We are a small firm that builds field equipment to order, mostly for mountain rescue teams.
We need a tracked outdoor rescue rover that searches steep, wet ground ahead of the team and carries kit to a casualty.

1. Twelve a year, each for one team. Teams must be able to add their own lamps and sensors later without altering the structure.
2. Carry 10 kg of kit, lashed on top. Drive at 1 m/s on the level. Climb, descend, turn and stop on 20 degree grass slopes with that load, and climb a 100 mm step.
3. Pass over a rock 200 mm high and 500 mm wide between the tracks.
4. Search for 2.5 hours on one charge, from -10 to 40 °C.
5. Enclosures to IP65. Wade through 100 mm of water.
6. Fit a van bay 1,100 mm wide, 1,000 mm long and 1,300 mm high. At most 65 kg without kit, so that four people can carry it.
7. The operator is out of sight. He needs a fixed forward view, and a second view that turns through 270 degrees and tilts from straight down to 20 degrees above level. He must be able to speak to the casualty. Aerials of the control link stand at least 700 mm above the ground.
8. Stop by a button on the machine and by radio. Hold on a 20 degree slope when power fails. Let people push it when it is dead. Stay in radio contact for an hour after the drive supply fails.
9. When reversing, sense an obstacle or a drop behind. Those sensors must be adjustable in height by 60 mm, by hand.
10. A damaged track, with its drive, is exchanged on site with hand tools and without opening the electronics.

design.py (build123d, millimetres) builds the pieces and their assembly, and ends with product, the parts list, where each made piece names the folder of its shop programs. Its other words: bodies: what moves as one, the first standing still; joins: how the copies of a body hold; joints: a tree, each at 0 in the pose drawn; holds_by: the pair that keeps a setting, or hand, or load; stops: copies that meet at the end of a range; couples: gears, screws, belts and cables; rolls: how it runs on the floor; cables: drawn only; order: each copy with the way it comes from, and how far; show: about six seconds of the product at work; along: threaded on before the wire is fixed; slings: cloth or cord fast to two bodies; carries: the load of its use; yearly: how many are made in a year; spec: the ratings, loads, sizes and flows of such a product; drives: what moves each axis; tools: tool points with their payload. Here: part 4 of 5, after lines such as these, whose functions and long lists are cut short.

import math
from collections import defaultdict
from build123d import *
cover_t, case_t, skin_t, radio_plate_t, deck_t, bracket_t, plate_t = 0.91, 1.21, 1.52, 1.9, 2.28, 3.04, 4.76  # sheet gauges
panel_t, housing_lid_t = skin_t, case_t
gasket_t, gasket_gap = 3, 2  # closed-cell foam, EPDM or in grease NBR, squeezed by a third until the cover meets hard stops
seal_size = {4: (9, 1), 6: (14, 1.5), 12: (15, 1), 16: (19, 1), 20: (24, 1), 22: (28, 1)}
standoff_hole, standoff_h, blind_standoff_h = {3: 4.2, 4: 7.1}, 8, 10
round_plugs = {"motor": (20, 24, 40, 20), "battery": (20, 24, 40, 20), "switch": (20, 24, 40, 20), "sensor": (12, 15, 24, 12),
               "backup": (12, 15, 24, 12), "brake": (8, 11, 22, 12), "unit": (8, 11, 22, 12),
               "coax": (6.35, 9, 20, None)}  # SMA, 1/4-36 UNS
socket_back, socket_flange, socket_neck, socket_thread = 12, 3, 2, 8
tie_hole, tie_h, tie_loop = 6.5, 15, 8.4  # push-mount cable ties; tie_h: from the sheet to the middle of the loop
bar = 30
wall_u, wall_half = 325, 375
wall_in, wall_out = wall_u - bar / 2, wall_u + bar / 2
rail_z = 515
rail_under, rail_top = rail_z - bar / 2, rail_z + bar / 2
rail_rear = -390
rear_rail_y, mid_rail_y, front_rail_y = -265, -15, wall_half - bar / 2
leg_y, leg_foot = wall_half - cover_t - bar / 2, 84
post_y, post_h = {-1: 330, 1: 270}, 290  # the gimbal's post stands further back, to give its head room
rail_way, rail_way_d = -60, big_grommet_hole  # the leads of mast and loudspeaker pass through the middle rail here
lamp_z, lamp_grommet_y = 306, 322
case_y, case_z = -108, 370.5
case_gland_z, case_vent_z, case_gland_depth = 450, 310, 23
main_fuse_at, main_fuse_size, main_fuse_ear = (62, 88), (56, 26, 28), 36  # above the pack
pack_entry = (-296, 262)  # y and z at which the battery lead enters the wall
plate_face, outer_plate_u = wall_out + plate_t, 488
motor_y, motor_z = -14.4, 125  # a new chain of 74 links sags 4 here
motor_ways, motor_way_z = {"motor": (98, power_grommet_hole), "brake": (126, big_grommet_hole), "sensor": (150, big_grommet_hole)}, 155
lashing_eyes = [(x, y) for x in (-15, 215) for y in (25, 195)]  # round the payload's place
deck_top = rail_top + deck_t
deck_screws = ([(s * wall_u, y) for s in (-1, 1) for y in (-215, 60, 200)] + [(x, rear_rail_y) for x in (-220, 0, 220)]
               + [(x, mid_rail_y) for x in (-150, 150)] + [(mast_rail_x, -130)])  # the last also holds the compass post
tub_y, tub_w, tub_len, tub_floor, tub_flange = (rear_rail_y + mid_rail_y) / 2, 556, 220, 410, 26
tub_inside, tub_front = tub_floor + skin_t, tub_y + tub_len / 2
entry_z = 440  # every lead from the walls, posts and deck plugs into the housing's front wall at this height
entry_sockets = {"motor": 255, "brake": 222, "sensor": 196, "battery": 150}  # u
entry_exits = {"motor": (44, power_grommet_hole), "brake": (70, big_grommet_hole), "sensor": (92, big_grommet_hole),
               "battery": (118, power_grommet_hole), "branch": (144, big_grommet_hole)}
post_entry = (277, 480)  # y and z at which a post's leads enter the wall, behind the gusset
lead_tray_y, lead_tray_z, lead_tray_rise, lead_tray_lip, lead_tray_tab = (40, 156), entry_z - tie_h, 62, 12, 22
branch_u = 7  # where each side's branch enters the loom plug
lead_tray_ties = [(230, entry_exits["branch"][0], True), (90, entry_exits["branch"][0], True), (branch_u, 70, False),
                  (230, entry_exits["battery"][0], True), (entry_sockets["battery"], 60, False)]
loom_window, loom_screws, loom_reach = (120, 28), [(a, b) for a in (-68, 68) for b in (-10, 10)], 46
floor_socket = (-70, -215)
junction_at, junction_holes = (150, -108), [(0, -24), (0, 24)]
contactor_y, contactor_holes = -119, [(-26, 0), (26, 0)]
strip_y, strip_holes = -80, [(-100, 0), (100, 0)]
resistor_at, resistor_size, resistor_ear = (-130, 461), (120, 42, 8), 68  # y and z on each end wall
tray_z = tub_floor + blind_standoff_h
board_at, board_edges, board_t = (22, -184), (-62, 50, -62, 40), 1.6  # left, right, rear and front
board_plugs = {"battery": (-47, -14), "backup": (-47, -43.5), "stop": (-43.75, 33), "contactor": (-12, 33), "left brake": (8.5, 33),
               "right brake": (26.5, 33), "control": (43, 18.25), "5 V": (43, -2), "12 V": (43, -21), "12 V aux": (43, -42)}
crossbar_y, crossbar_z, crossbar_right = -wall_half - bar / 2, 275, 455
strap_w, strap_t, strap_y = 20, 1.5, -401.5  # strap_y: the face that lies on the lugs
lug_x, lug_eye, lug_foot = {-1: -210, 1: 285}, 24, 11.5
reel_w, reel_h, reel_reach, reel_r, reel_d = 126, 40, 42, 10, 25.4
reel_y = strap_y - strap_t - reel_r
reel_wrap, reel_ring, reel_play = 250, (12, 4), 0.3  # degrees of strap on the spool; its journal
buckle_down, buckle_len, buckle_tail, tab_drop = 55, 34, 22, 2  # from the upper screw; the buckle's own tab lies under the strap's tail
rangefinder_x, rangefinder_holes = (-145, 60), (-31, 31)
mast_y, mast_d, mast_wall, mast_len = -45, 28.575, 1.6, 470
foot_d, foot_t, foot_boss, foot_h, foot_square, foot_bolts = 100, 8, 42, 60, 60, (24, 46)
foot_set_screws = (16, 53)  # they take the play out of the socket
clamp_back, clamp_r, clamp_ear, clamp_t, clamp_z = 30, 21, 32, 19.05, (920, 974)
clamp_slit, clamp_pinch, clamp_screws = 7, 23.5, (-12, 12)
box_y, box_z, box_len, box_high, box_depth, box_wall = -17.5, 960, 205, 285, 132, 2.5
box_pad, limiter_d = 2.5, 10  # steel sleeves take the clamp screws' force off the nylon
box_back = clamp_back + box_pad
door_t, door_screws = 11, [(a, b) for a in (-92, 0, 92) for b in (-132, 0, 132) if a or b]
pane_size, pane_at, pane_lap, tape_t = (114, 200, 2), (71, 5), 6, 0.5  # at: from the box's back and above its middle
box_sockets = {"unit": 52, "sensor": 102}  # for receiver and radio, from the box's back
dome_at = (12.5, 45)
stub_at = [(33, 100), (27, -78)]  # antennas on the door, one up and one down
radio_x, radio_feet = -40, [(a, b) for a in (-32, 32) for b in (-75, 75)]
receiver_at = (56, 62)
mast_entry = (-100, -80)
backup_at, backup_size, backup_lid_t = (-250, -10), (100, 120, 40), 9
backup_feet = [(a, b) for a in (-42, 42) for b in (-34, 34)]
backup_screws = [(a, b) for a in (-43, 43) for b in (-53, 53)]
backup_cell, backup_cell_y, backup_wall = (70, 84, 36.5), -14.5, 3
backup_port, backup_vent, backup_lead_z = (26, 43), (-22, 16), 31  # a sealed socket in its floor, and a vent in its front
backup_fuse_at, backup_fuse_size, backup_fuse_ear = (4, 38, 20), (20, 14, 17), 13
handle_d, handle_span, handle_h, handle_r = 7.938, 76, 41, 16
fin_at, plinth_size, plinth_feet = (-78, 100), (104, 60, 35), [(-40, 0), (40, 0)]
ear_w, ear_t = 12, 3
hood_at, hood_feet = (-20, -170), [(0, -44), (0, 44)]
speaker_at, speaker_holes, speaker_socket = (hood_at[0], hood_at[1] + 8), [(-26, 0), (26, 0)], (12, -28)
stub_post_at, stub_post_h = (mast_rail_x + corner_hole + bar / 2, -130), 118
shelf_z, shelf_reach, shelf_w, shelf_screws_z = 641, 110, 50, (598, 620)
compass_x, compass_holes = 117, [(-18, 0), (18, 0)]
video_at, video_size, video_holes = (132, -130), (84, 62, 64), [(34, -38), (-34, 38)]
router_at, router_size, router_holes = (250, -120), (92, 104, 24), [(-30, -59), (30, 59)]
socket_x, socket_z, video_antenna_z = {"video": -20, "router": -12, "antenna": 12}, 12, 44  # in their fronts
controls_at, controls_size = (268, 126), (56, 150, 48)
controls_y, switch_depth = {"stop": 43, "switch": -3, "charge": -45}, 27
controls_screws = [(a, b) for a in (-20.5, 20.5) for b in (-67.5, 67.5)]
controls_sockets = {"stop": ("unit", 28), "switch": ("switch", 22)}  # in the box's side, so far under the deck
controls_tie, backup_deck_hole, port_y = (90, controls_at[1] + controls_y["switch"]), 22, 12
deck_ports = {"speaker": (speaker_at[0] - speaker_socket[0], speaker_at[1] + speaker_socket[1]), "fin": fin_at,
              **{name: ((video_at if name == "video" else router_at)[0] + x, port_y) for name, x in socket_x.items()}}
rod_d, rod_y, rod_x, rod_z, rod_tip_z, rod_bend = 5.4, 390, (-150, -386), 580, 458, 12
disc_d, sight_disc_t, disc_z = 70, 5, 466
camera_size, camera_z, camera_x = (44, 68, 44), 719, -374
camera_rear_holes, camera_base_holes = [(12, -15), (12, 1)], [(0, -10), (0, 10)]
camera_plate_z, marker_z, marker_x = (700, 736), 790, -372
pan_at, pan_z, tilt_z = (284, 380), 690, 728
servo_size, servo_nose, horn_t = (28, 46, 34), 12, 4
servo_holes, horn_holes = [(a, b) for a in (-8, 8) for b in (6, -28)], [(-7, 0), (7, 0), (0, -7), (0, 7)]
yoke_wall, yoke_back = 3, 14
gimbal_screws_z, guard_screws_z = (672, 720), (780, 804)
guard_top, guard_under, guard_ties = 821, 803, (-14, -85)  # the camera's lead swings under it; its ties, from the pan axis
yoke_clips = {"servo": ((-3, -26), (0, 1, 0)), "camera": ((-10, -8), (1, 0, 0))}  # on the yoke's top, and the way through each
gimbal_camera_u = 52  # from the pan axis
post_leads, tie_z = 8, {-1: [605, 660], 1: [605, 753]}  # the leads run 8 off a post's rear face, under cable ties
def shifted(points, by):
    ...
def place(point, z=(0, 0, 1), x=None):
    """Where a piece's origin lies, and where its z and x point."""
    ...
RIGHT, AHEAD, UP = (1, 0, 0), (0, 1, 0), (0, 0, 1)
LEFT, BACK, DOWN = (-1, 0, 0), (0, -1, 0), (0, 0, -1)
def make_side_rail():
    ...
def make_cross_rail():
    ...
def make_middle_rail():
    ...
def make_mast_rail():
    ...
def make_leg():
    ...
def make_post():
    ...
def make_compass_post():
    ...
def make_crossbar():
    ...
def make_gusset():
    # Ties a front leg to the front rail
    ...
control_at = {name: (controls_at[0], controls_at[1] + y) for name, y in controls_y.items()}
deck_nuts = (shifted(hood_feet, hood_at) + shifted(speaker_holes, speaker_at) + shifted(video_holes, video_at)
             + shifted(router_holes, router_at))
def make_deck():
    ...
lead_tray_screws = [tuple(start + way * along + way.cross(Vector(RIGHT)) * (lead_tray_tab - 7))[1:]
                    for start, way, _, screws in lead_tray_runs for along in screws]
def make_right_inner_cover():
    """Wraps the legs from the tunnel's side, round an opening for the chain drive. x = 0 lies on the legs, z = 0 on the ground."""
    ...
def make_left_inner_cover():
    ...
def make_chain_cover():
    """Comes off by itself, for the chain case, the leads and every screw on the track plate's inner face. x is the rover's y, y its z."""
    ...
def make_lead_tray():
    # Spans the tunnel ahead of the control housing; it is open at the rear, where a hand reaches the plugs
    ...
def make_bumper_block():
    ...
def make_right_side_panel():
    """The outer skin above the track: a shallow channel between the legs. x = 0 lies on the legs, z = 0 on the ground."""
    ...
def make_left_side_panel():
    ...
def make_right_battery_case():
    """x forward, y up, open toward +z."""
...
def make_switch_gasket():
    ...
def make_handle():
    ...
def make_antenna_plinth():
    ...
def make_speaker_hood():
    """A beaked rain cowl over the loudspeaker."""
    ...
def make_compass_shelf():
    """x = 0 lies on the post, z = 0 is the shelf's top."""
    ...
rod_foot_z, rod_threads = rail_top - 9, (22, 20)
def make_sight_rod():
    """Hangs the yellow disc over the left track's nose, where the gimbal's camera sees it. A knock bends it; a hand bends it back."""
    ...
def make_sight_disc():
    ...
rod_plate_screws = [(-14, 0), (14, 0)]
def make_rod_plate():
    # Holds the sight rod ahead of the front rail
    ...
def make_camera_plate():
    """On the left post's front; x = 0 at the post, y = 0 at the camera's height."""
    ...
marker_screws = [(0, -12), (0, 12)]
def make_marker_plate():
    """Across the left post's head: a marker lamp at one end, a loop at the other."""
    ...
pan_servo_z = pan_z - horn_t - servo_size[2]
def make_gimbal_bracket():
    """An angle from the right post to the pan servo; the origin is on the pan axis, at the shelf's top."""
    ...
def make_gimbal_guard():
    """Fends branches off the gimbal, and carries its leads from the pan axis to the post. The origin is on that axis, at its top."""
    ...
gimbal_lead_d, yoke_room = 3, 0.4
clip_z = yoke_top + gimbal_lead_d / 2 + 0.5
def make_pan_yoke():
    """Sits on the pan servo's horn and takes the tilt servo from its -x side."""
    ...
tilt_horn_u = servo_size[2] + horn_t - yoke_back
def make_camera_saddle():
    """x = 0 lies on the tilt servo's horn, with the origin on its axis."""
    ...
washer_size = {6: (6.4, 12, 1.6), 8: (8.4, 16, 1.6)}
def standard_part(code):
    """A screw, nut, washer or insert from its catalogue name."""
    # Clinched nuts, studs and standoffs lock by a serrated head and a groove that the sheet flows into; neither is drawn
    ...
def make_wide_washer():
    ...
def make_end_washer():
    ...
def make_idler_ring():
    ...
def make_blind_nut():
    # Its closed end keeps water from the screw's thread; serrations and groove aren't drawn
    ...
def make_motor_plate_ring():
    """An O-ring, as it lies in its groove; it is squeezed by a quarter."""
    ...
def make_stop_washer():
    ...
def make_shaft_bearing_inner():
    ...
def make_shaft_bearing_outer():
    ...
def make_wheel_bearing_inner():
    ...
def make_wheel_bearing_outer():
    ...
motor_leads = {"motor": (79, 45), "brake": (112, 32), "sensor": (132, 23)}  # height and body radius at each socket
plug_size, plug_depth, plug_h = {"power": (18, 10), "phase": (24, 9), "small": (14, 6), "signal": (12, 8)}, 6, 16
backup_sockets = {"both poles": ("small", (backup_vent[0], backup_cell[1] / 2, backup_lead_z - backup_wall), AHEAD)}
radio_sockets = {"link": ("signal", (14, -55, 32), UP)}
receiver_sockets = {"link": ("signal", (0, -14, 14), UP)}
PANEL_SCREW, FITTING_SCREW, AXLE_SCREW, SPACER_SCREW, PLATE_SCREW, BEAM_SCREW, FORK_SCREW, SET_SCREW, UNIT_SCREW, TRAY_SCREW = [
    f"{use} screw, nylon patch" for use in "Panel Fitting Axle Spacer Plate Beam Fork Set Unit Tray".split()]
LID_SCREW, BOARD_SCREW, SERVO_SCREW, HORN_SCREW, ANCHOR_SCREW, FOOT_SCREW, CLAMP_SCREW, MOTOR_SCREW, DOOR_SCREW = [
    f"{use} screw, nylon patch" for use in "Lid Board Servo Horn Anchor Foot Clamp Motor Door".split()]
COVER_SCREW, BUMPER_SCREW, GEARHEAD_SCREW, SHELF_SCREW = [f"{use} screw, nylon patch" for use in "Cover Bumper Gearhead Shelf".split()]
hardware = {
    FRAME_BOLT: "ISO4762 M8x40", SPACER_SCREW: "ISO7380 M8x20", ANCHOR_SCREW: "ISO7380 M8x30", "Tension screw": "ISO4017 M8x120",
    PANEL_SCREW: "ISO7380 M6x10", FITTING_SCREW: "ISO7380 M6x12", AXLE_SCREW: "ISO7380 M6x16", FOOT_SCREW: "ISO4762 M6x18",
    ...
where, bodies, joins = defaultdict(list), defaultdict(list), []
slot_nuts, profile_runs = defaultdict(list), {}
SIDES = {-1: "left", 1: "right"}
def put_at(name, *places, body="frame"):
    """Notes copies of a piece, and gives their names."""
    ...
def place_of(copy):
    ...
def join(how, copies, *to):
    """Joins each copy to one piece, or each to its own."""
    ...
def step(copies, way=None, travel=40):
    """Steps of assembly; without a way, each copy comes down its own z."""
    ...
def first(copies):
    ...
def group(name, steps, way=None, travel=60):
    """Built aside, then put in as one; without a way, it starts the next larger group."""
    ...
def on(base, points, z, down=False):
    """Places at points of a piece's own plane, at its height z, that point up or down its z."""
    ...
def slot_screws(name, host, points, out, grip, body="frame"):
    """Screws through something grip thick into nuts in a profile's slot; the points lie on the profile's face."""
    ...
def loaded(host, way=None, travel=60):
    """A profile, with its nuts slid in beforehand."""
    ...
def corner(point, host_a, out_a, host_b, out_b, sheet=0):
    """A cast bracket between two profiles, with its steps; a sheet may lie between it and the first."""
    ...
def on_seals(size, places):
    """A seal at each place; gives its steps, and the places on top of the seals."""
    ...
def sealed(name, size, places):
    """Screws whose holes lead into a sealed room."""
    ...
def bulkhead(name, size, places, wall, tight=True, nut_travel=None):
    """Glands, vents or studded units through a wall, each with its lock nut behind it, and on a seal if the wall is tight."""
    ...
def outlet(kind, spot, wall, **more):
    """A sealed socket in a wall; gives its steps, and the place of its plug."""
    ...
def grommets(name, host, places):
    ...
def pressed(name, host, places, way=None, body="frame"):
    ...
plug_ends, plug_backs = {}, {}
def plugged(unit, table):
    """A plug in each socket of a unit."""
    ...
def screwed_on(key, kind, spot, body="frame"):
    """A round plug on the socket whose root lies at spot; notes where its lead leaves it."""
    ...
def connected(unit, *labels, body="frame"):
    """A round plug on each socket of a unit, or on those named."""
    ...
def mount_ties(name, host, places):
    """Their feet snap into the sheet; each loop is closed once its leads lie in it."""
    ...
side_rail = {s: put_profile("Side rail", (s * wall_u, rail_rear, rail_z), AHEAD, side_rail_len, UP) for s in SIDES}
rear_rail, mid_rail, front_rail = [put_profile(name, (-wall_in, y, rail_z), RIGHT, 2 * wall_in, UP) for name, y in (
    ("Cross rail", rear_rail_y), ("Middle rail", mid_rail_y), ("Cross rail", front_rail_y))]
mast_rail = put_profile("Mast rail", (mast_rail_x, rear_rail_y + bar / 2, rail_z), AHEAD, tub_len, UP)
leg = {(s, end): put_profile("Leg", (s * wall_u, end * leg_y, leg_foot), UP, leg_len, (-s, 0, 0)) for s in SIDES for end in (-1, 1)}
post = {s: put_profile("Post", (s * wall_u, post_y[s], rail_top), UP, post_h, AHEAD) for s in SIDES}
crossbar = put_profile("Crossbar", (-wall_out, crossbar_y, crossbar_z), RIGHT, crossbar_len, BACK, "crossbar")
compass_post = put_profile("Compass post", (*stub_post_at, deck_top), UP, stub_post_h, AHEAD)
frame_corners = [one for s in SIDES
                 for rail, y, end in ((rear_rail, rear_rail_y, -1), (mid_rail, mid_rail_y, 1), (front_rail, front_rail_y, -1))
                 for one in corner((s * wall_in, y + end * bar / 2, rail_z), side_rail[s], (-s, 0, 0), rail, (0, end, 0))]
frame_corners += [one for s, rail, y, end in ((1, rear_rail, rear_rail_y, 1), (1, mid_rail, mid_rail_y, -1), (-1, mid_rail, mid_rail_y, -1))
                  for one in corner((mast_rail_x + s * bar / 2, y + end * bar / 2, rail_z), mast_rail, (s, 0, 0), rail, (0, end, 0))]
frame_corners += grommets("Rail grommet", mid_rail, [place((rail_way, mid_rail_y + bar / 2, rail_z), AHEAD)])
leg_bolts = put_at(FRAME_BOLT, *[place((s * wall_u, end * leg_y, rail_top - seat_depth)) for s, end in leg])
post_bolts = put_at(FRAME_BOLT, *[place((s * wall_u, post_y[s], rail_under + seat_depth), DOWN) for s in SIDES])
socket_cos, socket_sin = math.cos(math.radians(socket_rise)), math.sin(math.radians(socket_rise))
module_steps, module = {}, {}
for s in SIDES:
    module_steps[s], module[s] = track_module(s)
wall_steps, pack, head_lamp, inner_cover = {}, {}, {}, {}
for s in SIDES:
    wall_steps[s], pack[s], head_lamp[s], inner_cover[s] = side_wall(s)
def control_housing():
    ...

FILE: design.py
def lead_tray():
    (tray,) = put_at("Lead tray", Pos(0, 0, 0))
    ties = [place((s * u, y, lead_tray_z), UP, RIGHT if across else AHEAD) for u, y, across in lead_tray_ties for s in SIDES]
    screws = [place((s * (wall_in - 2 * cover_t), *point), (-s, 0, 0)) for s in SIDES for point in lead_tray_screws]
    return group("lead tray", first([tray]) + mount_ties("Tray tie", tray, ties), DOWN, 110) + step(put_at(LID_SCREW, *screws))


housing_steps, unit = control_housing()
tray_steps = lead_tray()


# ---------------------------------------------------------------- deck and its fittings
def deck_fittings():
    (deck,) = put_at("Deck", Pos(0, 0, rail_top))

    def from_below(name, at, points):
        return step(put_at(name, *on(Pos(*at, rail_top), points, 0, True)))

    steps = first([deck]) + pressed("Clinch nut M6", deck, on(Pos(0, mast_y, rail_top), foot_screws[:1], 0, True))
    steps += pressed("Clinch nut M4", deck, on(Pos(0, 0, rail_top), deck_nuts, 0, True))
    steps += grommets("Mast lead boot", deck, [Pos(*mast_entry, deck_top)])
    steps += grommets("Deck grommet", deck, [Pos(*port, deck_top) for port in deck_ports.values()])
    steps += mount_ties("Deck tie", deck, [place((*controls_tie, rail_top), DOWN)])
    steps += step(put_at("Lashing eye", *on(Pos(0, 0, deck_top), lashing_eyes, 0))) + from_below("Wide washer", (0, 0), lashing_eyes)
    steps += step(put_at("Lock nut", *on(Pos(0, 0, rail_top), lashing_eyes, -washer_size[6][2], True)))

    seal_steps, on_seal = on_seals(22, [Pos(*control_at["stop"], deck_top)])
    steps += seal_steps + step(put_at("Stop button", *on_seal), travel=60)
    steps += step(put_at("Button nut", place((*control_at["stop"], rail_top), DOWN)), travel=50)
    for name, label in (("Main switch", "switch"), ("Charge socket", "charge")):
        steps += bulkhead(name, 16, [Pos(*control_at[label], deck_top)], deck_t)
    base = Pos(*controls_at, rail_top)
    (box,), gasket = put_at("Switch box", base), put_at("Switch gasket", base * Pos(0, 0, -gasket_gap))
    join("glue", gasket, box)
    box_steps = first([box]) + pressed("Insert", box, on(base, controls_screws, 0)) + step(gasket)
    plugs = []
    for name, (kind, below) in controls_sockets.items():
        socket_steps, root = outlet(kind, base * place((-controls_size[0] / 2, controls_y[name], -below), LEFT), controls_wall, nut_travel=14)
        box_steps, plugs = box_steps + socket_steps, plugs + screwed_on(name, kind, root)
    steps += group("switch box", box_steps, DOWN) + step(put_at(TRAY_SCREW, *on(base, controls_screws, deck_t)))

    plinth = put_at("Antenna plinth", Pos(*fin_at, deck_top))
    fin = bulkhead("Fin antenna", 12, [Pos(*fin_at, deck_top + plinth_size[2])], 3, tight=False)
    steps += group("fin antenna", first(plinth) + fin, UP)
    steps += from_below("Tapping screw", fin_at, plinth_feet)

    base, h = Pos(*backup_at, deck_top), backup_size[2]
    (case,), (battery,) = put_at("Backup case", base), put_at("Backup battery", base * Pos(0, backup_cell_y, backup_wall))
    socket_steps, root = outlet("backup", base * place((*backup_port, 0), DOWN), backup_wall)
    plugs += screwed_on("backup", "backup", root)
    fuse_base = base * Pos(*backup_fuse_at)
    case_steps = (first([case]) + pressed("Insert", case, on(base, backup_screws, h)) + socket_steps
                  + bulkhead("Vent plug", 12, [base * place((backup_vent[0], backup_size[1] / 2, backup_vent[1]), AHEAD)], backup_wall)
                  + step(put_at("Backup fuse", fuse_base)) + step(put_at("Tapping screw", fuse_base * Pos(0, backup_fuse_ear, 3))))
    steps += group("backup case", case_steps, UP)
    steps += from_below("Tapping screw", backup_at, backup_feet)
    lid_base = base * Pos(0, 0, h + gasket_gap)
    lid, gasket = put_at("Backup lid", lid_base), put_at("Backup gasket", lid_base * Pos(0, 0, -gasket_t))
    join("glue", gasket, lid[0])
    lid_steps = first(lid) + step(gasket, DOWN) + step(put_at("Handle", lid_base * Pos(0, 0, backup_lid_t)))
    lid_steps += sealed(UNIT_SCREW, 4, on(lid_base, [(-handle_span / 2, 0), (handle_span / 2, 0)], backup_lid_t - 4, True))
    steps += group("backup battery", first([battery]) + plugged(battery, backup_sockets), UP)
    steps += group("backup lid", lid_steps, UP) + step(put_at(DOOR_SCREW, *on(lid_base, backup_screws, 6)))

    screws = []
    for x, y in deck_screws[:-1]:
        host = side_rail[round(x / wall_u)] if abs(x) == wall_u else {rear_rail_y: rear_rail, mid_rail_y: mid_rail}[y]
        screws += slot_screws(PANEL_SCREW, host, [(x, y, rail_top)], UP, deck_t)
    steps = group("deck", steps, UP, 80) + step(screws) + plugs

    # what stands over the control housing goes on, and comes off, from above
    x, y = stub_post_at
    shelf = put_at("Compass shelf", Pos(x + bar / 2, y, shelf_z))
    (compass,) = put_at("Compass", place((compass_x, y, shelf_z - bracket_t), DOWN))
    shelf_screws = slot_screws(PANEL_SCREW, compass_post, [(x + bar / 2, y, z) for z in shelf_screws_z], RIGHT, bracket_t)
    foot_steps = corner((x - bar / 2, y, deck_top), mast_rail, UP, compass_post, LEFT, deck_t)
    post_steps = (loaded(compass_post) + step(shelf, RIGHT) + step(shelf_screws) + step([compass])
                  + step(put_at(UNIT_SCREW, *on(Pos(compass_x, y, shelf_z), compass_holes, 0)))
                  + pressed("End cap", compass_post, [Pos(x, y, deck_top + stub_post_h)]))
    steps += group("compass", post_steps, UP, 130) + foot_steps + connected(compass)

    def from_above(name, at, feet, way=UP, travel=70):
        (copy,) = put_at(name, Pos(*at, deck_top))
        return step([copy], way, travel) + step(put_at(TRAY_SCREW, *on(Pos(*at, deck_top), feet, ear_t))), copy

    units = {"compass": compass, "backup": battery}
    for label, name, at, feet, way in (("speaker", "Loudspeaker", speaker_at, speaker_holes, UP),
                                       ("router", "Router", router_at, router_holes, UP),
                                       ("video", "Video transmitter", video_at, video_holes, AHEAD)):
        unit_steps, units[label] = from_above(name, at, feet, way)
        steps += unit_steps + connected(units[label], *["lead"] * (label == "video"))
    antenna_place = place((video_at[0], video_at[1] + video_size[1] / 2 + socket_neck, deck_top + video_antenna_z), AHEAD, LEFT)
    antenna = put_at("Video antenna", antenna_place)
    join("press", antenna, units["video"])  # its centre pin, in the socket's contact
    steps += step(antenna + put_at("Antenna nut", antenna_place), travel=12)
    return steps + from_above("Speaker hood", hood_at, hood_feet)[0], units


deck_steps, deck_unit = deck_fittings()


# ---------------------------------------------------------------- mast
box_base = place((-box_back, box_y, box_z), LEFT, BACK)


def mast_and_box():
    base = Pos(0, mast_y, deck_top)
    steps = step(put_at("Mast foot", base))
    steps += step(put_at(FOOT_SCREW, *on(base, foot_screws[:1], foot_t)))
    for x, y in foot_screws[1:]:
        steps += step(slot_screws(FOOT_SCREW, mid_rail if y > 0 else mast_rail, [(x, mast_y + y, rail_top)], UP, deck_t + foot_t))
    (mast,) = put_at("Mast", base)
    steps += step([mast], travel=80) + pressed("Mast cap", mast, [base * Pos(0, 0, mast_len)])
    steps += step(put_at("Mast bolt", *[base * place((foot_boss / 2, 0, z), RIGHT) for z in foot_bolts]), travel=60)
    steps += step(put_at("Lock nut", *[base * place((-foot_boss / 2, 0, z), LEFT) for z in foot_bolts]), travel=15)
    steps += step(put_at(SET_SCREW, *[base * place((0, mast_d / 2 + 5, z), AHEAD) for z in foot_set_screws]), travel=15)

    clamps = put_at("Mast clamp", *[Pos(0, mast_y, z - clamp_t / 2) for z in clamp_z])
    join("clamp", clamps, mast)
    steps += step(clamps, UP, 200) + step(put_at(CLAMP_SCREW, *[place((clamp_r, mast_y + clamp_pinch, z), RIGHT) for z in clamp_z]))

    (box,), plate_base = put_at("Radio box", box_base), box_base * Pos(0, 0, box_wall)
    (plate,) = put_at("Radio plate", plate_base)
    (radio,) = put_at("Radio", plate_base * Pos(radio_x, 0, standoff_h))
    plate_steps = (first([plate]) + pressed("Standoff M4", plate, on(plate_base, radio_holes, 0), RIGHT) + step([radio])
                   + step(put_at(TRAY_SCREW, *on(plate_base, radio_holes, standoff_h + 3))) + plugged(radio, radio_sockets))
    (receiver,) = put_at("Receiver", plate_base * Pos(*receiver_at, radio_plate_t))
    join("glue", [receiver], plate)  # by its own foam tape
    plate_steps += step([receiver]) + plugged(receiver, receiver_sockets)
    pane = put_at("Box window", box_base * place((box_x - pane_size[2], pane_at[1], pane_at[0]), RIGHT, DOWN))
    tape = put_at("Window tape", place_of(pane[0]) * Pos(0, 0, -tape_t))
    join("glue", [box, *pane], tape[0])
    box_steps = first([box]) + pressed("Insert", box, on(box_base, door_screws, box_depth)) + step(tape) + step(pane)
    plugs = []
    for kind, z in box_sockets.items():
        socket_steps, root = outlet(kind, box_base * place((dome_at[0], -box_y_half, z), BACK), box_wall, nut_travel=40)
        box_steps, plugs = box_steps + socket_steps, plugs + screwed_on(("mast", kind), kind, root)
    box_steps += bulkhead("Vent plug", 12, [box_base * place((-50, -box_y_half, 77), BACK)], box_wall)
    box_steps += bulkhead("Satellite antenna", 12, [box_base * place((dome_at[0], box_y_half, dome_at[1]), AHEAD)], box_wall, nut_travel=40)
    box_steps += group("radio", plate_steps, LEFT, 150)

    door_base = box_base * Pos(0, 0, box_depth + gasket_gap)
    door, gasket = put_at("Radio door", door_base), put_at("Door gasket", door_base * Pos(0, 0, -gasket_t))
    join("glue", gasket, door[0])
    door_steps = first(door) + step(gasket, RIGHT)
    door_steps += sealed("Stub antenna", 6, [door_base * place((x, y, 4), UP, (math.copysign(1, y), 0, 0)) for x, y in stub_at])
    door_steps += step(put_at("Thin nut", *on(door_base, stub_at, 0, True)))
    box_steps += step(put_at("Limiter", *on(box_base, box_clamp_holes, box_wall, True)), travel=12)
    box_steps += step(put_at("O-ring", *on(box_base, box_clamp_holes, 0.75 - box_pad, True)), travel=12)
    steps += group("radio box", box_steps, LEFT) + step(put_at(AXLE_SCREW, *on(plate_base, box_clamp_holes, radio_plate_t)), travel=150)
    steps += plugs + connected(radio)
    return steps + group("radio door", door_steps, LEFT) + step(put_at(DOOR_SCREW, *on(door_base, door_screws, 8))), radio, receiver


mast_steps, radio, receiver = mast_and_box()


# ---------------------------------------------------------------- crossbar and straps
def rear_fittings():
    top, body = crossbar_z + bar / 2, "crossbar"
    seats = [place((s * wall_u, crossbar_y - bar / 2, crossbar_z), BACK) for s in SIDES]
    bar_screws = put_at("Bar knob", *[seat * Pos(0, 0, washer_size[6][2]) for seat in seats], body=body)
    steps = step(put_at("Wide washer", *seats, body=body)) + step(bar_screws, travel=60)
    for s in SIDES:
        slot_nuts[leg[s, -1]] += put_at("Slot nut", place((s * wall_u, -leg_y - bar / 2, crossbar_z), BACK, UP), body=body)
    steps += pressed("End cap", crossbar,
                     [place((-wall_out, crossbar_y, crossbar_z), LEFT), place((crossbar_right, crossbar_y, crossbar_z), RIGHT)], body=body)
    steps += step(put_at("Strap lug", *[Pos(lug_x[s], strap_y, top) for s in SIDES], body=body))
    steps += step(slot_screws(PANEL_SCREW, crossbar, [(lug_x[s], strap_y + lug_foot, top) for s in SIDES], UP, skin_t, body))
    finders = []
    for point, out, x in (((rangefinder_x[0], crossbar_y, top), UP, RIGHT), ((rangefinder_x[1], -wall_half, crossbar_z), AHEAD, LEFT)):
        finders += put_at("Rangefinder", place(point, out, x), body=body)
        screws = slot_screws(PANEL_SCREW, crossbar, [Vector(point) + (d, 0, 0) for d in rangefinder_holes], out, 3, body)
        steps += step(finders[-1:]) + step(screws) + connected(finders[-1], body=body)

    straps = {-1: put_at("Left strap", place((lug_x[-1], strap_y, lug_z), BACK, (-wall_u - lug_x[-1], 0, strap_rise))),
              1: put_at("Right strap", place((lug_x[1], strap_y, lug_z), BACK), body=body)}
    back = strap_y - strap_t
    buckle_place = place_of(straps[-1][0]) * Pos(left_strap_len - buckle_down, 0, 0)
    buckle = put_at("Strap buckle", buckle_place) + put_at("Buckle tab", buckle_place)
    join("clamp", buckle[:1], straps[-1][0])
    steps += step(put_at("Strap anchor", place((-wall_u, rail_rear, rail_z), BACK)))
    steps += group("left strap", first(straps[-1]) + step(buckle, Plane(buckle_place).x_dir, 60), BACK)
    steps += step(put_at("Large washer", place((-wall_u, back + tab_drop, rail_z), BACK)))
    steps += step(put_at(ANCHOR_SCREW, place((-wall_u, back + tab_drop - washer_size[8][2], rail_z), BACK)))
    bracket = put_at("Reel bracket", place((wall_u, rail_rear, rail_z), BACK))
    steps += step(bracket) + step(put_at(SPACER_SCREW, place((wall_u, rail_rear - bracket_t, rail_z), BACK)))
    spool_place = place((wall_u + reel_play / 2, reel_y, rail_z), RIGHT, AHEAD)
    knob_end = spool_place * place((0, 0, -spool_len / 2), DOWN)
    clamp = put_at("Reel knob", place((wall_u + reel_w / 2, reel_y, rail_z), RIGHT), body="reel")
    steps += step(put_at("Reel spool", spool_place, body="reel"), BACK) + step(put_at("Reel journal", knob_end, body="reel"))
    steps += step(put_at("Reel knob", knob_end * Pos(0, 0, reel_ring[1]), body="reel") + clamp) + [{"put": straps[1], "in_place": "wound"}]
    steps += step(put_at(PLATE_SCREW, place((wall_u, reel_y - reel_r - strap_t, rail_z), BACK), body="reel"))
    for name, off in (("Stop washer", 0), ("Wide washer", gasket_gap), (AXLE_SCREW, gasket_gap + washer_size[6][2])):
        steps += step(put_at(name, *[place((lug_x[s], strap_y - off, lug_z), BACK) for s in SIDES], body=body))
    steps += step(put_at("Lock nut", *[place((lug_x[s], strap_y + skin_t, lug_z), AHEAD) for s in SIDES], body=body), travel=14)
    return steps, clamp + bracket, bar_screws, finders


rear_steps, reel_clamp, crossbar_screws, rangefinders = rear_fittings()

# ---------------------------------------------------------------- posts, cameras and sight rod
camera_base = {-1: Pos(camera_x, post_y[-1] + bar / 2 + bracket_t + camera_size[1] / 2, camera_z),
               1: Pos(pan_at[0] - gimbal_camera_u, pan_at[1], tilt_z)}


def front_fittings():
    steps = []
    for s in SIDES:
        steps += corner((s * wall_u, post_y[s] - bar / 2, rail_top), side_rail[s], UP, post[s], BACK)
        steps += pressed("End cap", post[s], [Pos(s * wall_u, post_y[s], rail_top + post_h)])

    face = post_y[-1] + bar / 2
    steps += step(put_at("Camera plate", place((-wall_u, face + bracket_t, camera_z), BACK))
                  + put_at("Marker plate", place((-wall_u, face + bracket_t, marker_z), BACK)), AHEAD)
    steps += step(slot_screws(PANEL_SCREW, post[-1],
                              [(-wall_u, face, z) for z in (*camera_plate_z, *[marker_z + d for _, d in marker_screws])], AHEAD, bracket_t))
    cameras = put_at("Camera", camera_base[-1]) + put_at("Camera", camera_base[1], body="camera")
    steps += step(cameras[:1], AHEAD)
    steps += step(put_at(UNIT_SCREW, *[place((camera_x + a, face, camera_z + b), BACK) for a, b in camera_rear_holes]))
    steps += bulkhead("Marker lamp", 12, [place((marker_x, face + bracket_t, marker_z), AHEAD)], bracket_t, tight=False, nut_travel=24)
    steps += connected(cameras[0]) + connected("Marker lamp-1")

    pan_base, tilt_base = Pos(*pan_at, pan_servo_z), place((pan_at[0] + yoke_back, pan_at[1], tilt_z), LEFT, UP)
    pan_servo = put_at("Servo case", pan_base) + put_at("Servo horn", pan_base, body="camera yoke")
    tilt_servo = put_at("Servo case", tilt_base, body="camera yoke") + put_at("Servo horn", tilt_base, body="camera")
    horn_top = servo_size[2] + horn_t
    gimbal = (first(put_at("Gimbal bracket", pan_base)) + step(pan_servo)
              + step(put_at(SHELF_SCREW, *on(pan_base, servo_holes, -plate_t, True)))
              + step(put_at("Pan yoke", Pos(*pan_at, pan_z), body="camera yoke"))
              + step(put_at(BOARD_SCREW, *on(pan_base, horn_holes, horn_top + yoke_wall), body="camera yoke"), travel=50) + step(tilt_servo)
              + step(put_at(SERVO_SCREW, *on(tilt_base, servo_holes, -yoke_wall, True), body="camera yoke"), travel=12)
              + step(put_at("Camera saddle", Pos(pan_at[0] - tilt_horn_u, pan_at[1], tilt_z), body="camera"), LEFT)
              + step(put_at(HORN_SCREW, *on(tilt_base, horn_holes, horn_top + skin_t), body="camera"))
              + step(cameras[1:])
              + step(put_at(TRAY_SCREW, *on(camera_base[1], camera_base_holes, -camera_size[2] / 2 - skin_t, True), body="camera")))
    steps += group("gimbal", gimbal, LEFT)
    steps += step(slot_screws(FITTING_SCREW, post[1], [(wall_in, post_y[1], z) for z in gimbal_screws_z], LEFT, plate_t))
    steps += connected(pan_servo[0]) + connected(tilt_servo[0], body="camera yoke") + connected(cameras[1], body="camera")
    (guard,) = put_at("Gimbal guard", Pos(*pan_at, guard_top))
    ties = mount_ties("Deck tie", guard, [place((pan_at[0], pan_at[1] + y, guard_top - deck_t), DOWN, AHEAD) for y in guard_ties])
    steps += group("guard", first([guard]) + ties, LEFT)
    steps += step(slot_screws(PANEL_SCREW, post[1], [(wall_in, post_y[1], z) for z in guard_screws_z], LEFT, deck_t))

    for s in SIDES:
        ties = put_at("Cable tie", *[place((s * wall_u, post_y[s], z), UP, LEFT) for z in tie_z[s]])
        join("tie", ties, post[s])
        steps.append({"put": ties, "in_place": "tied"})

    steps += step(put_at("Rod plate", Pos(rod_x[0], front_rail_y, rail_top)))
    steps += step(slot_screws(PANEL_SCREW, front_rail, [(rod_x[0] + a, front_rail_y, rail_top) for a, _ in rod_plate_screws],
                              UP, bracket_t))
    rod = put_at("Sight rod", Pos(rod_x[0], rod_y, rod_foot_z))
    upper = put_at("Thin nut", Pos(rod_x[0], rod_y, rail_top + bracket_t), Pos(rod_x[1], rod_y, disc_z + sight_disc_t))
    rod_steps = (first(rod) + step(upper, DOWN, 25) + step(put_at("Sight disc", Pos(rod_x[1], rod_y, disc_z)), DOWN)
                 + step(put_at("Lock nut", place((rod_x[1], rod_y, disc_z), DOWN))))
    steps += group("sight rod", rod_steps, UP, 20) + step(put_at("Lock nut", place((rod_x[0], rod_y, rail_top), DOWN)))
    return steps, pan_servo, tilt_servo, cameras


front_steps, pan_servo, tilt_servo, cameras = front_fittings()

order = (loaded(side_rail[-1]) + [one for rail in (rear_rail, mid_rail, front_rail) for one in loaded(rail, RIGHT)]
         + loaded(side_rail[1], RIGHT) + loaded(mast_rail, UP) + frame_corners
         + [one for host in leg.values() for one in loaded(host, DOWN)] + step(leg_bolts, travel=60)
         + loaded(post[-1], UP) + loaded(post[1], UP) + step(post_bolts, travel=60)
         + module_steps[-1] + module_steps[1] + wall_steps[-1] + wall_steps[1] + deck_steps + mast_steps + housing_steps + tray_steps
         + loaded(crossbar, BACK) + rear_steps + front_steps)

# ================================================================ cables
# Rails and circuits:
#   21 to 29.4 V, 44 A peak  each pack by one polarised plug, through the 30 A fuse in its own case (2 x 2.5 mm2) and a 40 A plug to a
#                       junction block; from both blocks through the contactor to the motor drivers. Pulling the two plugs isolates the rover.
#                       The packs lie in parallel, and are charged and changed together
#   21 to 29.4 V, 5 A   from the left block through a 10 A fuse of the terminal strip and the main switch on the deck to the power board
#   15 to 21 V, 4 A     the backup battery by its plug, the 7.5 A fuse and the sealed socket in its own case, through the main switch's
#                       second pole; it feeds the converters by a diode, and no coil
#   charging, 8 A       from the socket on the deck through a 10 A fuse of the strip to the right block; 3 A from its second pair of pins
#                       to the backup battery, through that battery's fuse
#   5 V, 3 A            power board to computer and autopilot; the autopilot feeds rangefinders and compass on a bus lead through the floor,
#                       and the RC receiver through loom and mast lead, which also bring the receiver's SBUS back to it
#   12 V, 1.7 A of 3    its own converter: radio, router, video transmitter and cameras, each behind a 1 A fuse of the terminal strip;
#                       the loudspeaker shares the router's
#   12 V aux, 3 A       a second converter: each servo (1.4 A blocked) behind a 2 A fuse, the lamps (0.55 A) behind a 1 A fuse
#   each track motor    its driver, which has a 30 A fuse, by a three-core lead (2.5 mm2; 11 A, and 22 A for seconds) and 30 A plugs;
#                       Hall sensors and encoder by a shielded lead. Motor, sensor and brake plugs are of three sizes
#   each brake, 0.4 A   a low-side switch on the power board, pulsed down to 24 V; the contactor's coil has the third switch.
#                       The autopilot's 5 V outputs drive their gates.
#                       All three coils hang on the drive packs alone, so the brakes close when the packs fail
#   stop loop, 1.1 A    a 2 A fuse of the strip, the stop button's two contacts, both release switches (on two more cores of each brake's
#                       lead), the receiver relay and a self-holding relay lie in series with these coils.
#                       A stop cuts the drives and lets the brakes close,
#                       and nothing drives while a brake is latched open. The relay picks up again only while all three commands are off;
#                       the autopilot reads its state. The receiver's servo output holds the receiver relay through mast lead,
#                       loom and terminal strip, past the autopilot
#   throttle            autopilot outputs 1 and 3 to the left and right driver
#   radio and GNSS      two serial lines through mast lead and loom straight to the autopilot: RC and radio stop it without the computer
#   gimbal servos       one bus lead from the terminal strip to the pan servo, and one to the tilt servo
#   loudspeaker, 0.3 A  has its own amplifier; one four-core lead brings it 12 V and the computer's line output from the terminal strip
#   antennas            dome and two stubs on the data radio, the fin on the router, each by a coaxial lead with an SMA plug;
#                       a stub on the video transmitter, and two wires on the RC receiver in the mast's box
# A lead of several cores, with its return, is drawn as one, and so are leads that share a sleeve
def lead(d, finish, *corners, body="frame"):
    """A lead on one body through corners, each rounded to a little over three diameters."""
    points = [Vector(corner) for corner in corners]
    ways = [(b - a).normalized() for a, b in zip(points, points[1:])]
    stations = [(points[0], ways[0])]
    for point, come, go in zip(points[1:], ways, ways[1:]):
        reach = 3.2 * d * math.tan(math.radians(come.get_angle(go)) / 2)
        stations += [(point - come * reach, come), (point + go * reach, go)]
    stations.append((points[-1], ways[-1]))
    return {"d": d, "finish": finish,
            "through": [[body, [round(v, 2) for v in point], [round(v, 3) for v in way]] for point, way in stations]}


def swinging(*lengths):
    """One lead from lengths that lie on different bodies; it hangs free between them."""
    return {**lengths[0], "through": [station for length in lengths for station in length["through"]]}


def arch(d, finish, start, end, z):
    """Inside the housing: up from one terminal, across at height z, and down to another."""
    return lead(d, finish, start, (*tuple(start)[:2], z), (*tuple(end)[:2], z), end)


def plug_end(copy, label, side=None):
    """Where a lead leaves a plug: at its back, or from one side."""
    return tuple((plug_ends[copy, label] * (Pos(0, 0, plug_h) if side is None else Pos(*side, plug_h - 7))).position)


def out_of(key, reach):
    """The back of a round plug, and a point so far behind it."""
    return [(plug_backs[key] * Pos(0, 0, d)).position for d in (0, reach)]


def board_pad(label):
    return (*shifted([board_plugs[label]], board_at)[0], tray_z + standoff_h + board_t)


def strip_top(x, y=0):
    return (x, strip_y + y, tub_inside + 40)


loom_ports = {name: branch_u * (2 * k - 7) for k, name in enumerate(
    ("backup", "mast", "speaker", "left", "right", "controls", "video", "router"))}


def into_loom(port, y, *way_there):
    """The last run of a lead: to y in front of its place in the loom plug."""
    return (*way_there, (loom_ports[port], y, entry_z), (loom_ports[port], tub_front + loom_reach, entry_z))


DARK, GREY, RED, PALE = "black rubber", "#7c8794 plastic", "#b02a20 plastic", "white plastic"
post_rear = {s: y - bar / 2 - post_leads for s, y in post_y.items()}
post_fork = {s: (s * wall_u, post_rear[s], tie_z[s][0] - 33) for s in SIDES}  # where a post's leads go into one sleeve

def side_leads(s):
    def side(*points):
        return [(s * u, y, z) for u, y, z in points]

    near, far, driver = wall_in + 5, wall_out - 5, unit["driver", s]  # the two lanes inside the hollow wall

    def out_of_wall(name):
        y = entry_exits[name][0]
        return side((far, y, 395), (far, y, entry_z), (entry_sockets[name], y, entry_z)) + out_of((name, s), 0)[:1]

    def from_motor(name):
        y, (height, r) = motor_ways[name][0], motor_leads[name]
        u, outs = plate_face + plate_t + height, (r + socket_neck + round_plugs[name][2], (motor_way_z - motor_z) / socket_sin)
        start = [(u, motor_y + out * socket_cos, motor_z + out * socket_sin) for out in outs] + [(u, y, motor_way_z)] * (name != "motor")
        return side(*start, (near, y, motor_way_z), (near, y, 290)) + out_of_wall(name)

    def inside(name, reach=14):
        """From the back of a socket in the housing's front wall."""
        return side(*[(entry_sockets[name], tub_front + 1 - socket_back - d, entry_z) for d in (0, reach)])

    def to_plug(label):
        x, y, z = plug_end(driver, label)
        return [(x, y + 14, z), (x, y, z)]

    brake_pad, battery_y, branch_y = board_pad(f"{SIDES[s]} brake"), entry_exits["battery"][0], entry_exits["branch"][0]
    u, sheath = wall_out + panel_t + case_gland_depth, case_y - 95
    supply = plug_end(driver, "supply", (-s * plug_size["power"][0] / 2, 0))
    plus, minus = [Vector(plug_end(pack[s], "both poles")) + (0, d, 0) for d in (4.5, -4.5)]
    fuse_end = case_y + main_fuse_at[0] - main_fuse_size[0] / 2
    chopper = plug_end(driver, "resistor")
    resistor_u, resistor_end = tub_w / 2 - skin_t - resistor_size[2] / 2, resistor_at[0] - resistor_size[0] / 2
    fork, beside_post, lamp = (far, branch_y + 50, entry_z), wall_in - 24, out_of((head_lamp[s], "lead"), 0)[0]
    return [
        lead(8, DARK, *from_motor("motor")), lead(7, DARK, *inside("motor"), *to_plug("motor")),
        lead(4, GREY, *from_motor("sensor")), lead(4, GREY, *inside("sensor"), *to_plug("sensor")),
        lead(4, DARK, *from_motor("brake")),
        lead(4, DARK, *inside("brake"), (s * entry_sockets["brake"], -90, 491), (*brake_pad[:2], 491), brake_pad),
        lead(3.6, RED, plus, plus + (0, 0, 18), (plus.X, fuse_end, plus.Z + 18)),
        lead(3.6, RED, *side((u - 8, fuse_end, case_gland_z + 1.9), (u - 8, sheath + 45, case_gland_z + 1.9),
                             (u, sheath + 15, case_gland_z + 1.9), (u, sheath, case_gland_z + 1.9))),
        lead(3.6, DARK, minus, minus + (0, 0, 18), (minus.X, sheath + 45, minus.Z + 18),
             *side((u, sheath + 15, case_gland_z - 1.9), (u, sheath, case_gland_z - 1.9))),
        lead(8, GREY, *side((u, sheath, case_gland_z), (u, pack_entry[0], case_gland_z),
                            (u + 4, *pack_entry), (near + 1, *pack_entry), (near + 1, -250, pack_entry[1]),
                            (far - 2, -190, pack_entry[1]), (far - 2, battery_y, pack_entry[1])), *out_of_wall("battery")[1:]),
        lead(8, GREY, inside("battery")[0], (s * junction_at[0], junction_at[1] + 32, entry_z)),
        lead(7, RED, *side((junction_at[0] - 14, contactor_y, 434), (35, contactor_y, 434))),
        lead(7, RED, (s * 35, contactor_y - 10, supply[2]), (s * 90, contactor_y - 10, supply[2]), (s * 130, supply[1], supply[2]), supply),
        arch(3, GREY, plug_end(unit["autopilot"], SIDES[s]), plug_end(driver, "command"), 488),
        lead(4, RED, chopper, (*chopper[:2], 475), *side((resistor_u, resistor_end - 18, 475), (resistor_u, resistor_end, 475))),
        # one branch of the loom lies tied in the tray; inside the wall it parts for the head lamp and the post
        lead(8, DARK, *into_loom(SIDES[s], branch_y, *side(fork, (far, branch_y, entry_z)))),
        lead(3.5, DARK, lamp, (lamp.X, lamp_grommet_y, lamp_z), *side((wall_u, lamp_grommet_y, lamp_z), (far, fork[1] + 30, entry_z), fork)),
        lead(6, DARK, post_fork[s], *side((beside_post, post_rear[s], 547), (beside_post, *post_entry), (wall_u + 4, *post_entry),
                                          (far, fork[1] + 20, entry_z), fork)),
    ]


def down_post(s, x, z, *way_there):
    """A thin lead's last run: down a post's rear face from height z, x beside its middle, under the ties."""
    return (*way_there, (s * wall_u + x, post_rear[s], z), (s * wall_u + x, post_rear[s], tie_z[s][0] - 8), post_fork[s])


def along_guard(off, x):
    """Up the pan axis and back through the guard's two ties, which are left loose, so that the lead twists all the way to the post."""
    y, z = pan_at[1] + off, guard_top - deck_t - tie_h + off
    return lead(gimbal_lead_d, DARK, *down_post(1, x, z, (pan_at[0], y, z - 16), (pan_at[0], y, z), (pan_at[0], post_rear[1], z)))


def on_yoke(name, *way_there):
    """Through its clip on the yoke, and up toward the pan axis."""
    (x, y), way = yoke_clips[name]
    clip = Vector(pan_at[0] + x, pan_at[1] + y, clip_z)
    corner = clip + Vector(way) * 12.5
    toward = Vector(*pan_at, clip_z + 60) - corner
    return lead(gimbal_lead_d, DARK, *way_there or [clip - Vector(way) * 2.5], corner, corner + toward.normalized() * 11, body="camera yoke")


def through_rail(offset):
    """Forward through the middle rail's grommet, so far off its middle."""
    return [(rail_way + offset, mid_rail_y + y, rail_z) for y in (-27, 27)]


def through_deck(key, port, z):
    """From a plug on the deck to its grommet, and down to height z."""
    back = out_of(key, 0)[0]
    return [back, (*deck_ports[port], back.Z), (*deck_ports[port], z)]


def in_box(*points):
    return [(box_base * Pos(*point)).position for point in points]


def in_backup_case(*points):
    return [Vector(*backup_at, deck_top) + point for point in points]


mast_fork, controls_fork = (*mast_entry, 680), (controls_tie[0] + 40, controls_tie[1], rail_top - tie_h)
box_inside, stub_tip = socket_back - 1 - box_y_half, box_depth + gasket_gap + 4 + seal_size[6][1] - 12
link_plug = {kind: Plane(box_base).to_local_coords(Vector(plug_end(copy, "link"))) for kind, copy in (("sensor", radio), ("unit", receiver))}
backup_plug = plug_end(deck_unit["backup"], "both poles", (plug_size["small"][0] / 2, 0))
speaker_bend = out_of((deck_unit["speaker"], "lead"), 14)
tilt_plug, camera_plug = out_of((tilt_servo[0], "lead"), 10), out_of((cameras[1], "lead"), 10)
cables = side_leads(-1) + side_leads(1) + [
    # inside the control housing
    *[lead(6, GREY, (x, tub_front - socket_back, entry_z), (x, strip_y + 15, entry_z)) for x in (-36, -18, 0, 18, 36)],
    *[lead(3, GREY, plug, (*plug[:2], z), (x, tub_front - 24, z), (x, tub_front - 24, entry_z), (x, tub_front - socket_back, entry_z))
      for label, x, z in (("receiver", -47, 483), ("radio", -54, 479)) for plug in [plug_end(unit["autopilot"], label)]],
    *[arch(4, RED, (s * junction_at[0], junction_at[1] - 12, tub_inside + 36), strip_top(s * 100, 8), 470) for s in SIDES],
    arch(4, RED, board_pad("battery"), strip_top(-40, -8), 474), arch(4, RED, board_pad("backup"), strip_top(-80, -8), 468),
    arch(3, RED, board_pad("stop"), strip_top(-20, -8), 469),
    arch(3, RED, board_pad("contactor"), (0, contactor_y - 12, tub_inside + 50), 478),
    arch(4, RED, board_pad("12 V"), strip_top(20, -8), 468), arch(4, RED, board_pad("12 V aux"), strip_top(56, -8), 478),
    arch(3, RED, board_pad("5 V"), plug_end(unit["computer"], "supply"), 474),
    arch(3, GREY, board_pad("control"), plug_end(unit["autopilot"], "control"), 486),
    arch(3, GREY, plug_end(unit["autopilot"], "link"), plug_end(unit["computer"], "link"), 485),
    arch(3, GREY, plug_end(unit["computer"], "data"), strip_top(80, -8), 480),
    arch(3, DARK, plug_end(unit["computer"], "audio"), strip_top(100, -8), 476),
    lead(5, PALE, (*floor_socket, tub_floor - 1 + socket_back), (*floor_socket, 476),
         (*plug_end(unit["autopilot"], "range")[:2], 476), plug_end(unit["autopilot"], "range")),
    # the backup battery: plug, fuse, socket, and from there to the loom
    lead(3, RED, backup_plug, (backup_at[0] + backup_fuse_at[0] - backup_fuse_size[0] / 2, *backup_plug[1:])),
    lead(3, RED, *in_backup_case((backup_fuse_at[0] + backup_fuse_size[0] / 2, backup_port[1], backup_lead_z), (*backup_port, backup_lead_z),
                                 (*backup_port, socket_back - 1))),
    lead(4, RED, *into_loom("backup", 36, *out_of("backup", 18), (loom_ports["backup"], 36, 484))),
    # down from the deck's other fittings
    lead(3.5, DARK, *into_loom("speaker", 60, *speaker_bend, (*deck_ports["speaker"], speaker_bend[1].Z), (*deck_ports["speaker"], rail_z),
                               *through_rail(3.2), (loom_ports["speaker"], 60, rail_z))),
    *[lead(3.5, DARK, *into_loom(name, y, *through_deck((deck_unit[name], "lead"), name, z), (loom_ports[name], y, z)))
      for name, y, z in (("video", 42, 500), ("router", 34, 490))],
    lead(3.5, DARK, *through_deck((deck_unit["router"], "antenna"), "antenna", 510), (*fin_at, 510), (*fin_at, deck_top + plinth_size[2])),
    *[lead(d, RED, *[(x, control_at[name][1], rail_top - controls_sockets[name][1])
                     for x in (controls_at[0] - radius, controls_at[0] - controls_size[0] / 2 + socket_back - 1)])
      for name, d, radius in (("stop", 4, 9.5), ("switch", 8, 7))],
    lead(5, RED, *[(controls_at[0], control_at[name][1] + y, rail_top - 18) for name, y in (("switch", -7), ("charge", 7))]),
    *[lead(d, RED, *out_of(name, 20), Vector(controls_fork) + (12, 0, 0), controls_fork) for name, d in (("stop", 4), ("switch", 8))],
    lead(8, RED, *into_loom("controls", 70, controls_fork, (loom_ports["controls"], *controls_fork[1:]))),
    # radio and receiver each have a socket in the box's floor, and their two leads join in a Y under it
    *[lead(4, GREY, *in_box(plug, (plug.X, plug.Y, box_sockets[kind]), (dome_at[0], -100, box_sockets[kind]),
                            (dome_at[0], box_inside, box_sockets[kind]))) for kind, plug in link_plug.items()],
    *[lead(5, GREY, *out_of(("mast", kind), 18), mast_fork) for kind in box_sockets],
    lead(6, GREY, *into_loom("mast", 54, mast_fork, (*mast_entry, 508), *through_rail(-2), (loom_ports["mast"], 54, rail_z))),
    lead(3, DARK, *out_of((radio, "dome"), 12), *in_box((dome_at[0], 119, dome_at[1]), (dome_at[0], box_y_half, dome_at[1]))),
    # the door's two leads lie in loops, so that it comes 180 off before their plugs are undone
    *[lead(3, DARK, *out_of((radio, label), z - 64.5), *in_box((78, turn, z), (*stub, z), (*stub, stub_tip)))
      for label, stub, turn, z in zip(("upper", "lower"), stub_at, (10, 20), (108, 90))],
    # the rangefinders on the crossbar
    swinging(lead(5, PALE, *out_of((deck_unit["compass"], "lead"), 12), (130, -255, 546), (165, -330, 540), (222, -365, 515),
                  (268, -392, 450), (250, -385, 425)),
             lead(5, PALE, (165, -350, 322), (100, -304, 286), *out_of((rangefinders[1], "in"), 20)[::-1], body="crossbar")),
    lead(5, DARK, *out_of((rangefinders[1], "out"), 14), (-8, -362, 226), (-45, -364, 222), (-70, -364, 262),
         (-64, -368, 302), *out_of((rangefinders[0], "out"), 30)[::-1], body="crossbar"),
    swinging(lead(5, PALE, *out_of((rangefinders[0], "in"), 50), (-134, -364, 382), body="crossbar"),
             lead(5, PALE, (-86, -252, 330), *out_of("floor", 56)[::-1])),
    # the left post
    lead(3.5, DARK, *down_post(-1, -5, 700, *out_of((cameras[0], "lead"), 17))),
    lead(3.5, DARK, *down_post(-1, 5, 755, *out_of(("Marker lamp-1", "lead"), 16))),
    # the gimbal: the tilt servo's and the camera's leads are clipped to the yoke, and rise along the pan axis, where they can twist
    lead(gimbal_lead_d, DARK, *down_post(1, -6, pan_servo_z + servo_size[2] / 2,
                                         *out_of((pan_servo[0], "lead"), pan_at[1] + servo_nose - servo_size[1] - 24 - post_rear[1]))),
    swinging(on_yoke("servo", *tilt_plug, (tilt_plug[1].X, tilt_plug[1].Y, clip_z)), along_guard(-1.6, 0)),
    swinging(lead(gimbal_lead_d, DARK, *camera_plug, camera_plug[1] + (16, 0, 12), camera_plug[1] + (16, 10, 12), body="camera"),
             on_yoke("camera"), along_guard(1.6, 6)),
]


def placed(name, piece=None):
    """Every copy of a piece, each at its place; a standard part is built from its catalogue name."""
    piece = piece or standard_part(hardware[name])
    return [location * piece for location in where[name]]


if __name__ == "__main__":
    assembly = Compound(children=[
        *placed("Side rail", make_side_rail()),  # Side rail
        *placed("Cross rail", make_cross_rail()),  # Cross rail
        *placed("Middle rail", make_middle_rail()),  # Middle rail
        *placed("Mast rail", make_mast_rail()),  # Mast rail
        *placed("Leg", make_leg()),  # Leg
        *placed("Post", make_post()),  # Post
        *placed("Compass post", make_compass_post()),  # Compass post
        *placed("Crossbar", make_crossbar()),  # Crossbar
        *placed("Gusset", make_gusset()),  # Gusset
        *placed("Deck", make_deck()),  # Deck
        *placed("Chain cover", make_chain_cover()),  # Chain cover
        *placed("Lead tray", make_lead_tray()),  # Lead tray
        *placed("Bumper block", make_bumper_block()),  # Bumper block
        *placed("Left inner cover", make_left_inner_cover()),  # Left inner cover
        *placed("Left side panel", make_left_side_panel()),  # Left side panel
        *placed("Left battery case", make_left_battery_case()),  # Left battery case
        *placed("Right inner cover", make_right_inner_cover()),  # Right inner cover
        *placed("Right side panel", make_right_side_panel()),  # Right side panel
        *placed("Right battery case", make_right_battery_case()),  # Right battery case
        *placed("Battery lid", make_battery_lid()),  # Battery lid
        *placed("Battery gasket", make_battery_gasket()),  # Battery gasket
        *placed("Inner track plate", make_inner_track_plate()),  # Inner track plate
        *placed("Outer track plate", make_outer_track_plate()),  # Outer track plate
        *placed("Belt skid", make_belt_skid()),  # Belt skid
        *placed("Motor plate", make_motor_plate()),  # Motor plate
        *placed("Chain case", make_chain_case()),  # Chain case
        *placed("Chain gasket", make_chain_gasket()),  # Chain gasket
        *placed("Bearing housing", make_bearing_housing()),  # Bearing housing
        *placed("Drive shaft", make_drive_shaft()),  # Drive shaft
        *placed("Sprocket hub", make_sprocket_hub()),  # Sprocket hub
        *placed("Sprocket", make_sprocket()),  # Sprocket
        *placed("Wheel half", make_wheel_half()),  # Wheel half
        *placed("Idler hub", make_idler_hub()),  # Idler hub
        *placed("Road roller", make_road_roller()),  # Road roller
        *placed("Roller axle", make_roller_axle()),  # Roller axle
        *placed("Idler axle", make_idler_axle()),  # Idler axle
        *placed("Bearing sleeve", make_bearing_sleeve()),  # Bearing sleeve
        *placed("Roller sleeve", make_roller_sleeve()),  # Roller sleeve
        *placed("Idler sleeve", make_idler_sleeve()),  # Idler sleeve
        *placed("Bolt sleeve", make_bolt_sleeve()),  # Bolt sleeve
        *placed("Plate spacer", make_plate_spacer()),  # Plate spacer
        *placed("Tension beam", make_tension_beam()),  # Tension beam
        *placed("Fork bridge", make_fork_bridge()),  # Fork bridge
        *placed("Fork arm", make_fork_arm()),  # Fork arm
        *placed("Control housing", make_control_housing()),  # Control housing
        *placed("Housing lid", make_housing_lid()),  # Housing lid
        *placed("Housing gasket", make_housing_gasket()),  # Housing gasket
        *placed("Fuse hatch", make_fuse_hatch()),  # Fuse hatch
        *placed("Hatch gasket", make_hatch_gasket()),  # Hatch gasket
        *placed("Electronics plate", make_electronics_plate()),  # Electronics plate
        *placed("Power board", make_power_board()),  # Power board
        *placed("Autopilot pad", make_autopilot_pad()),  # Autopilot pad
        *placed("Strap lug", make_strap_lug()),  # Strap lug
        *placed("Left strap", make_left_strap()),  # Left strap
        *placed("Right strap", make_right_strap()),  # Right strap
        *placed("Strap anchor", make_strap_anchor()),  # Strap anchor
        *placed("Reel bracket", make_reel_bracket()),  # Reel bracket
        *placed("Reel spool", make_reel_spool()),  # Reel spool
        *placed("Mast", make_mast()),  # Mast
        *placed("Mast foot", make_mast_foot()),  # Mast foot
        *placed("Mast clamp", make_mast_clamp()),  # Mast clamp
        *placed("Radio box", make_radio_box()),  # Radio box
        *placed("Radio door", make_radio_door()),  # Radio door
        *placed("Door gasket", make_door_gasket()),  # Door gasket
        *placed("Backup gasket", make_backup_gasket()),  # Backup gasket
        *placed("Box window", make_box_window()),  # Box window
        *placed("Window tape", make_window_tape()),  # Window tape
        *placed("Radio plate", make_radio_plate()),  # Radio plate
        *placed("Backup case", make_backup_case()),  # Backup case
        *placed("Backup lid", make_backup_lid()),  # Backup lid
        *placed("Switch box", make_switch_box()),  # Switch box
        *placed("Switch gasket", make_switch_gasket()),  # Switch gasket
        *placed("Handle", make_handle()),  # Handle
        *placed("Antenna plinth", make_antenna_plinth()),  # Antenna plinth
        *placed("Speaker hood", make_speaker_hood()),  # Speaker hood
        *placed("Compass shelf", make_compass_shelf()),  # Compass shelf
        *placed("Sight rod", make_sight_rod()),  # Sight rod
        *placed("Sight disc", make_sight_disc()),  # Sight disc
        *placed("Rod plate", make_rod_plate()),  # Rod plate
        *placed("Camera plate", make_camera_plate()),  # Camera plate
        *placed("Marker plate", make_marker_plate()),  # Marker plate
        *placed("Gimbal bracket", make_gimbal_bracket()),  # Gimbal bracket
        *placed("Gimbal guard", make_gimbal_guard()),  # Gimbal guard
        *placed("Pan yoke", make_pan_yoke()),  # Pan yoke
        *placed("Camera saddle", make_camera_saddle()),  # Camera saddle
        *placed("Frame bolt, nylon patch"),  # Frame bolt, nylon patch
        *placed("Spacer screw, nylon patch"),  # Spacer screw, nylon patch
        *placed("Anchor screw, nylon patch"),  # Anchor screw, nylon patch
        *placed("Tension screw"),  # Tension screw
        *placed("Panel screw, nylon patch"),  # Panel screw, nylon patch
        *placed("Fitting screw, nylon patch"),  # Fitting screw, nylon patch
        *placed("Axle screw, nylon patch"),  # Axle screw, nylon patch
        *placed("Foot screw, nylon patch"),  # Foot screw, nylon patch
        *placed("Module bolt, nylon patch"),  # Module bolt, nylon patch
        *placed("Clamp screw, nylon patch"),  # Clamp screw, nylon patch
        *placed("Mast bolt"),  # Mast bolt
        *placed("Wheel bolt, nylon patch"),  # Wheel bolt, nylon patch
        *placed("Plate screw, nylon patch"),  # Plate screw, nylon patch
        *placed("Beam screw, nylon patch"),  # Beam screw, nylon patch
        *placed("Fork screw, nylon patch"),  # Fork screw, nylon patch
        *placed("Set screw, nylon patch"),  # Set screw, nylon patch
        *placed("Lid screw, nylon patch"),  # Lid screw, nylon patch
        *placed("Tray screw, nylon patch"),  # Tray screw, nylon patch
        *placed("Unit screw, nylon patch"),  # Unit screw, nylon patch
        *placed("Motor screw, nylon patch"),  # Motor screw, nylon patch
        *placed("Door screw, nylon patch"),  # Door screw, nylon patch
        *placed("Horn screw, nylon patch"),  # Horn screw, nylon patch
        *placed("Board screw, nylon patch"),  # Board screw, nylon patch
        *placed("Servo screw, nylon patch"),  # Servo screw, nylon patch
        *placed("Cover screw, nylon patch"),  # Cover screw, nylon patch
        *placed("Bumper screw, nylon patch"),  # Bumper screw, nylon patch
        *placed("Gearhead screw, nylon patch"),  # Gearhead screw, nylon patch
        *placed("Shelf screw, nylon patch"),  # Shelf screw, nylon patch
        *placed("Tapping screw"),  # Tapping screw
        *placed("Lock nut"),  # Lock nut
        *placed("Stud nut"),  # Stud nut
        *placed("Thin nut"),  # Thin nut
        *placed("Tension nut"),  # Tension nut
        *placed("Jam nut"),  # Jam nut
        *placed("Washer"),  # Washer
        *placed("Large washer"),  # Large washer
        *placed("Clinch nut M4"),  # Clinch nut M4
        *placed("Clinch nut M6"),  # Clinch nut M6
        *placed("Stud"),  # Stud
        *placed("Standoff M3"),  # Standoff M3
        *placed("Standoff M4"),  # Standoff M4
        *placed("Insert"),  # Insert
        *placed("O-ring"),  # O-ring
        *placed("Shaft bearing inner", make_shaft_bearing_inner()),  # Shaft bearing inner
        *placed("Shaft bearing outer", make_shaft_bearing_outer()),  # Shaft bearing outer
        *placed("Wheel bearing inner", make_wheel_bearing_inner()),  # Wheel bearing inner
        *placed("Wheel bearing outer", make_wheel_bearing_outer()),  # Wheel bearing outer
        *placed("Wide washer", make_wide_washer()),  # Wide washer
        *placed("End washer", make_end_washer()),  # End washer
        *placed("Idler ring", make_idler_ring()),  # Idler ring
        *placed("Blind clinch nut", make_blind_nut()),  # Blind clinch nut
        *placed("Motor plate ring", make_motor_plate_ring()),  # Motor plate ring
        *placed("Stop washer", make_stop_washer()),  # Stop washer
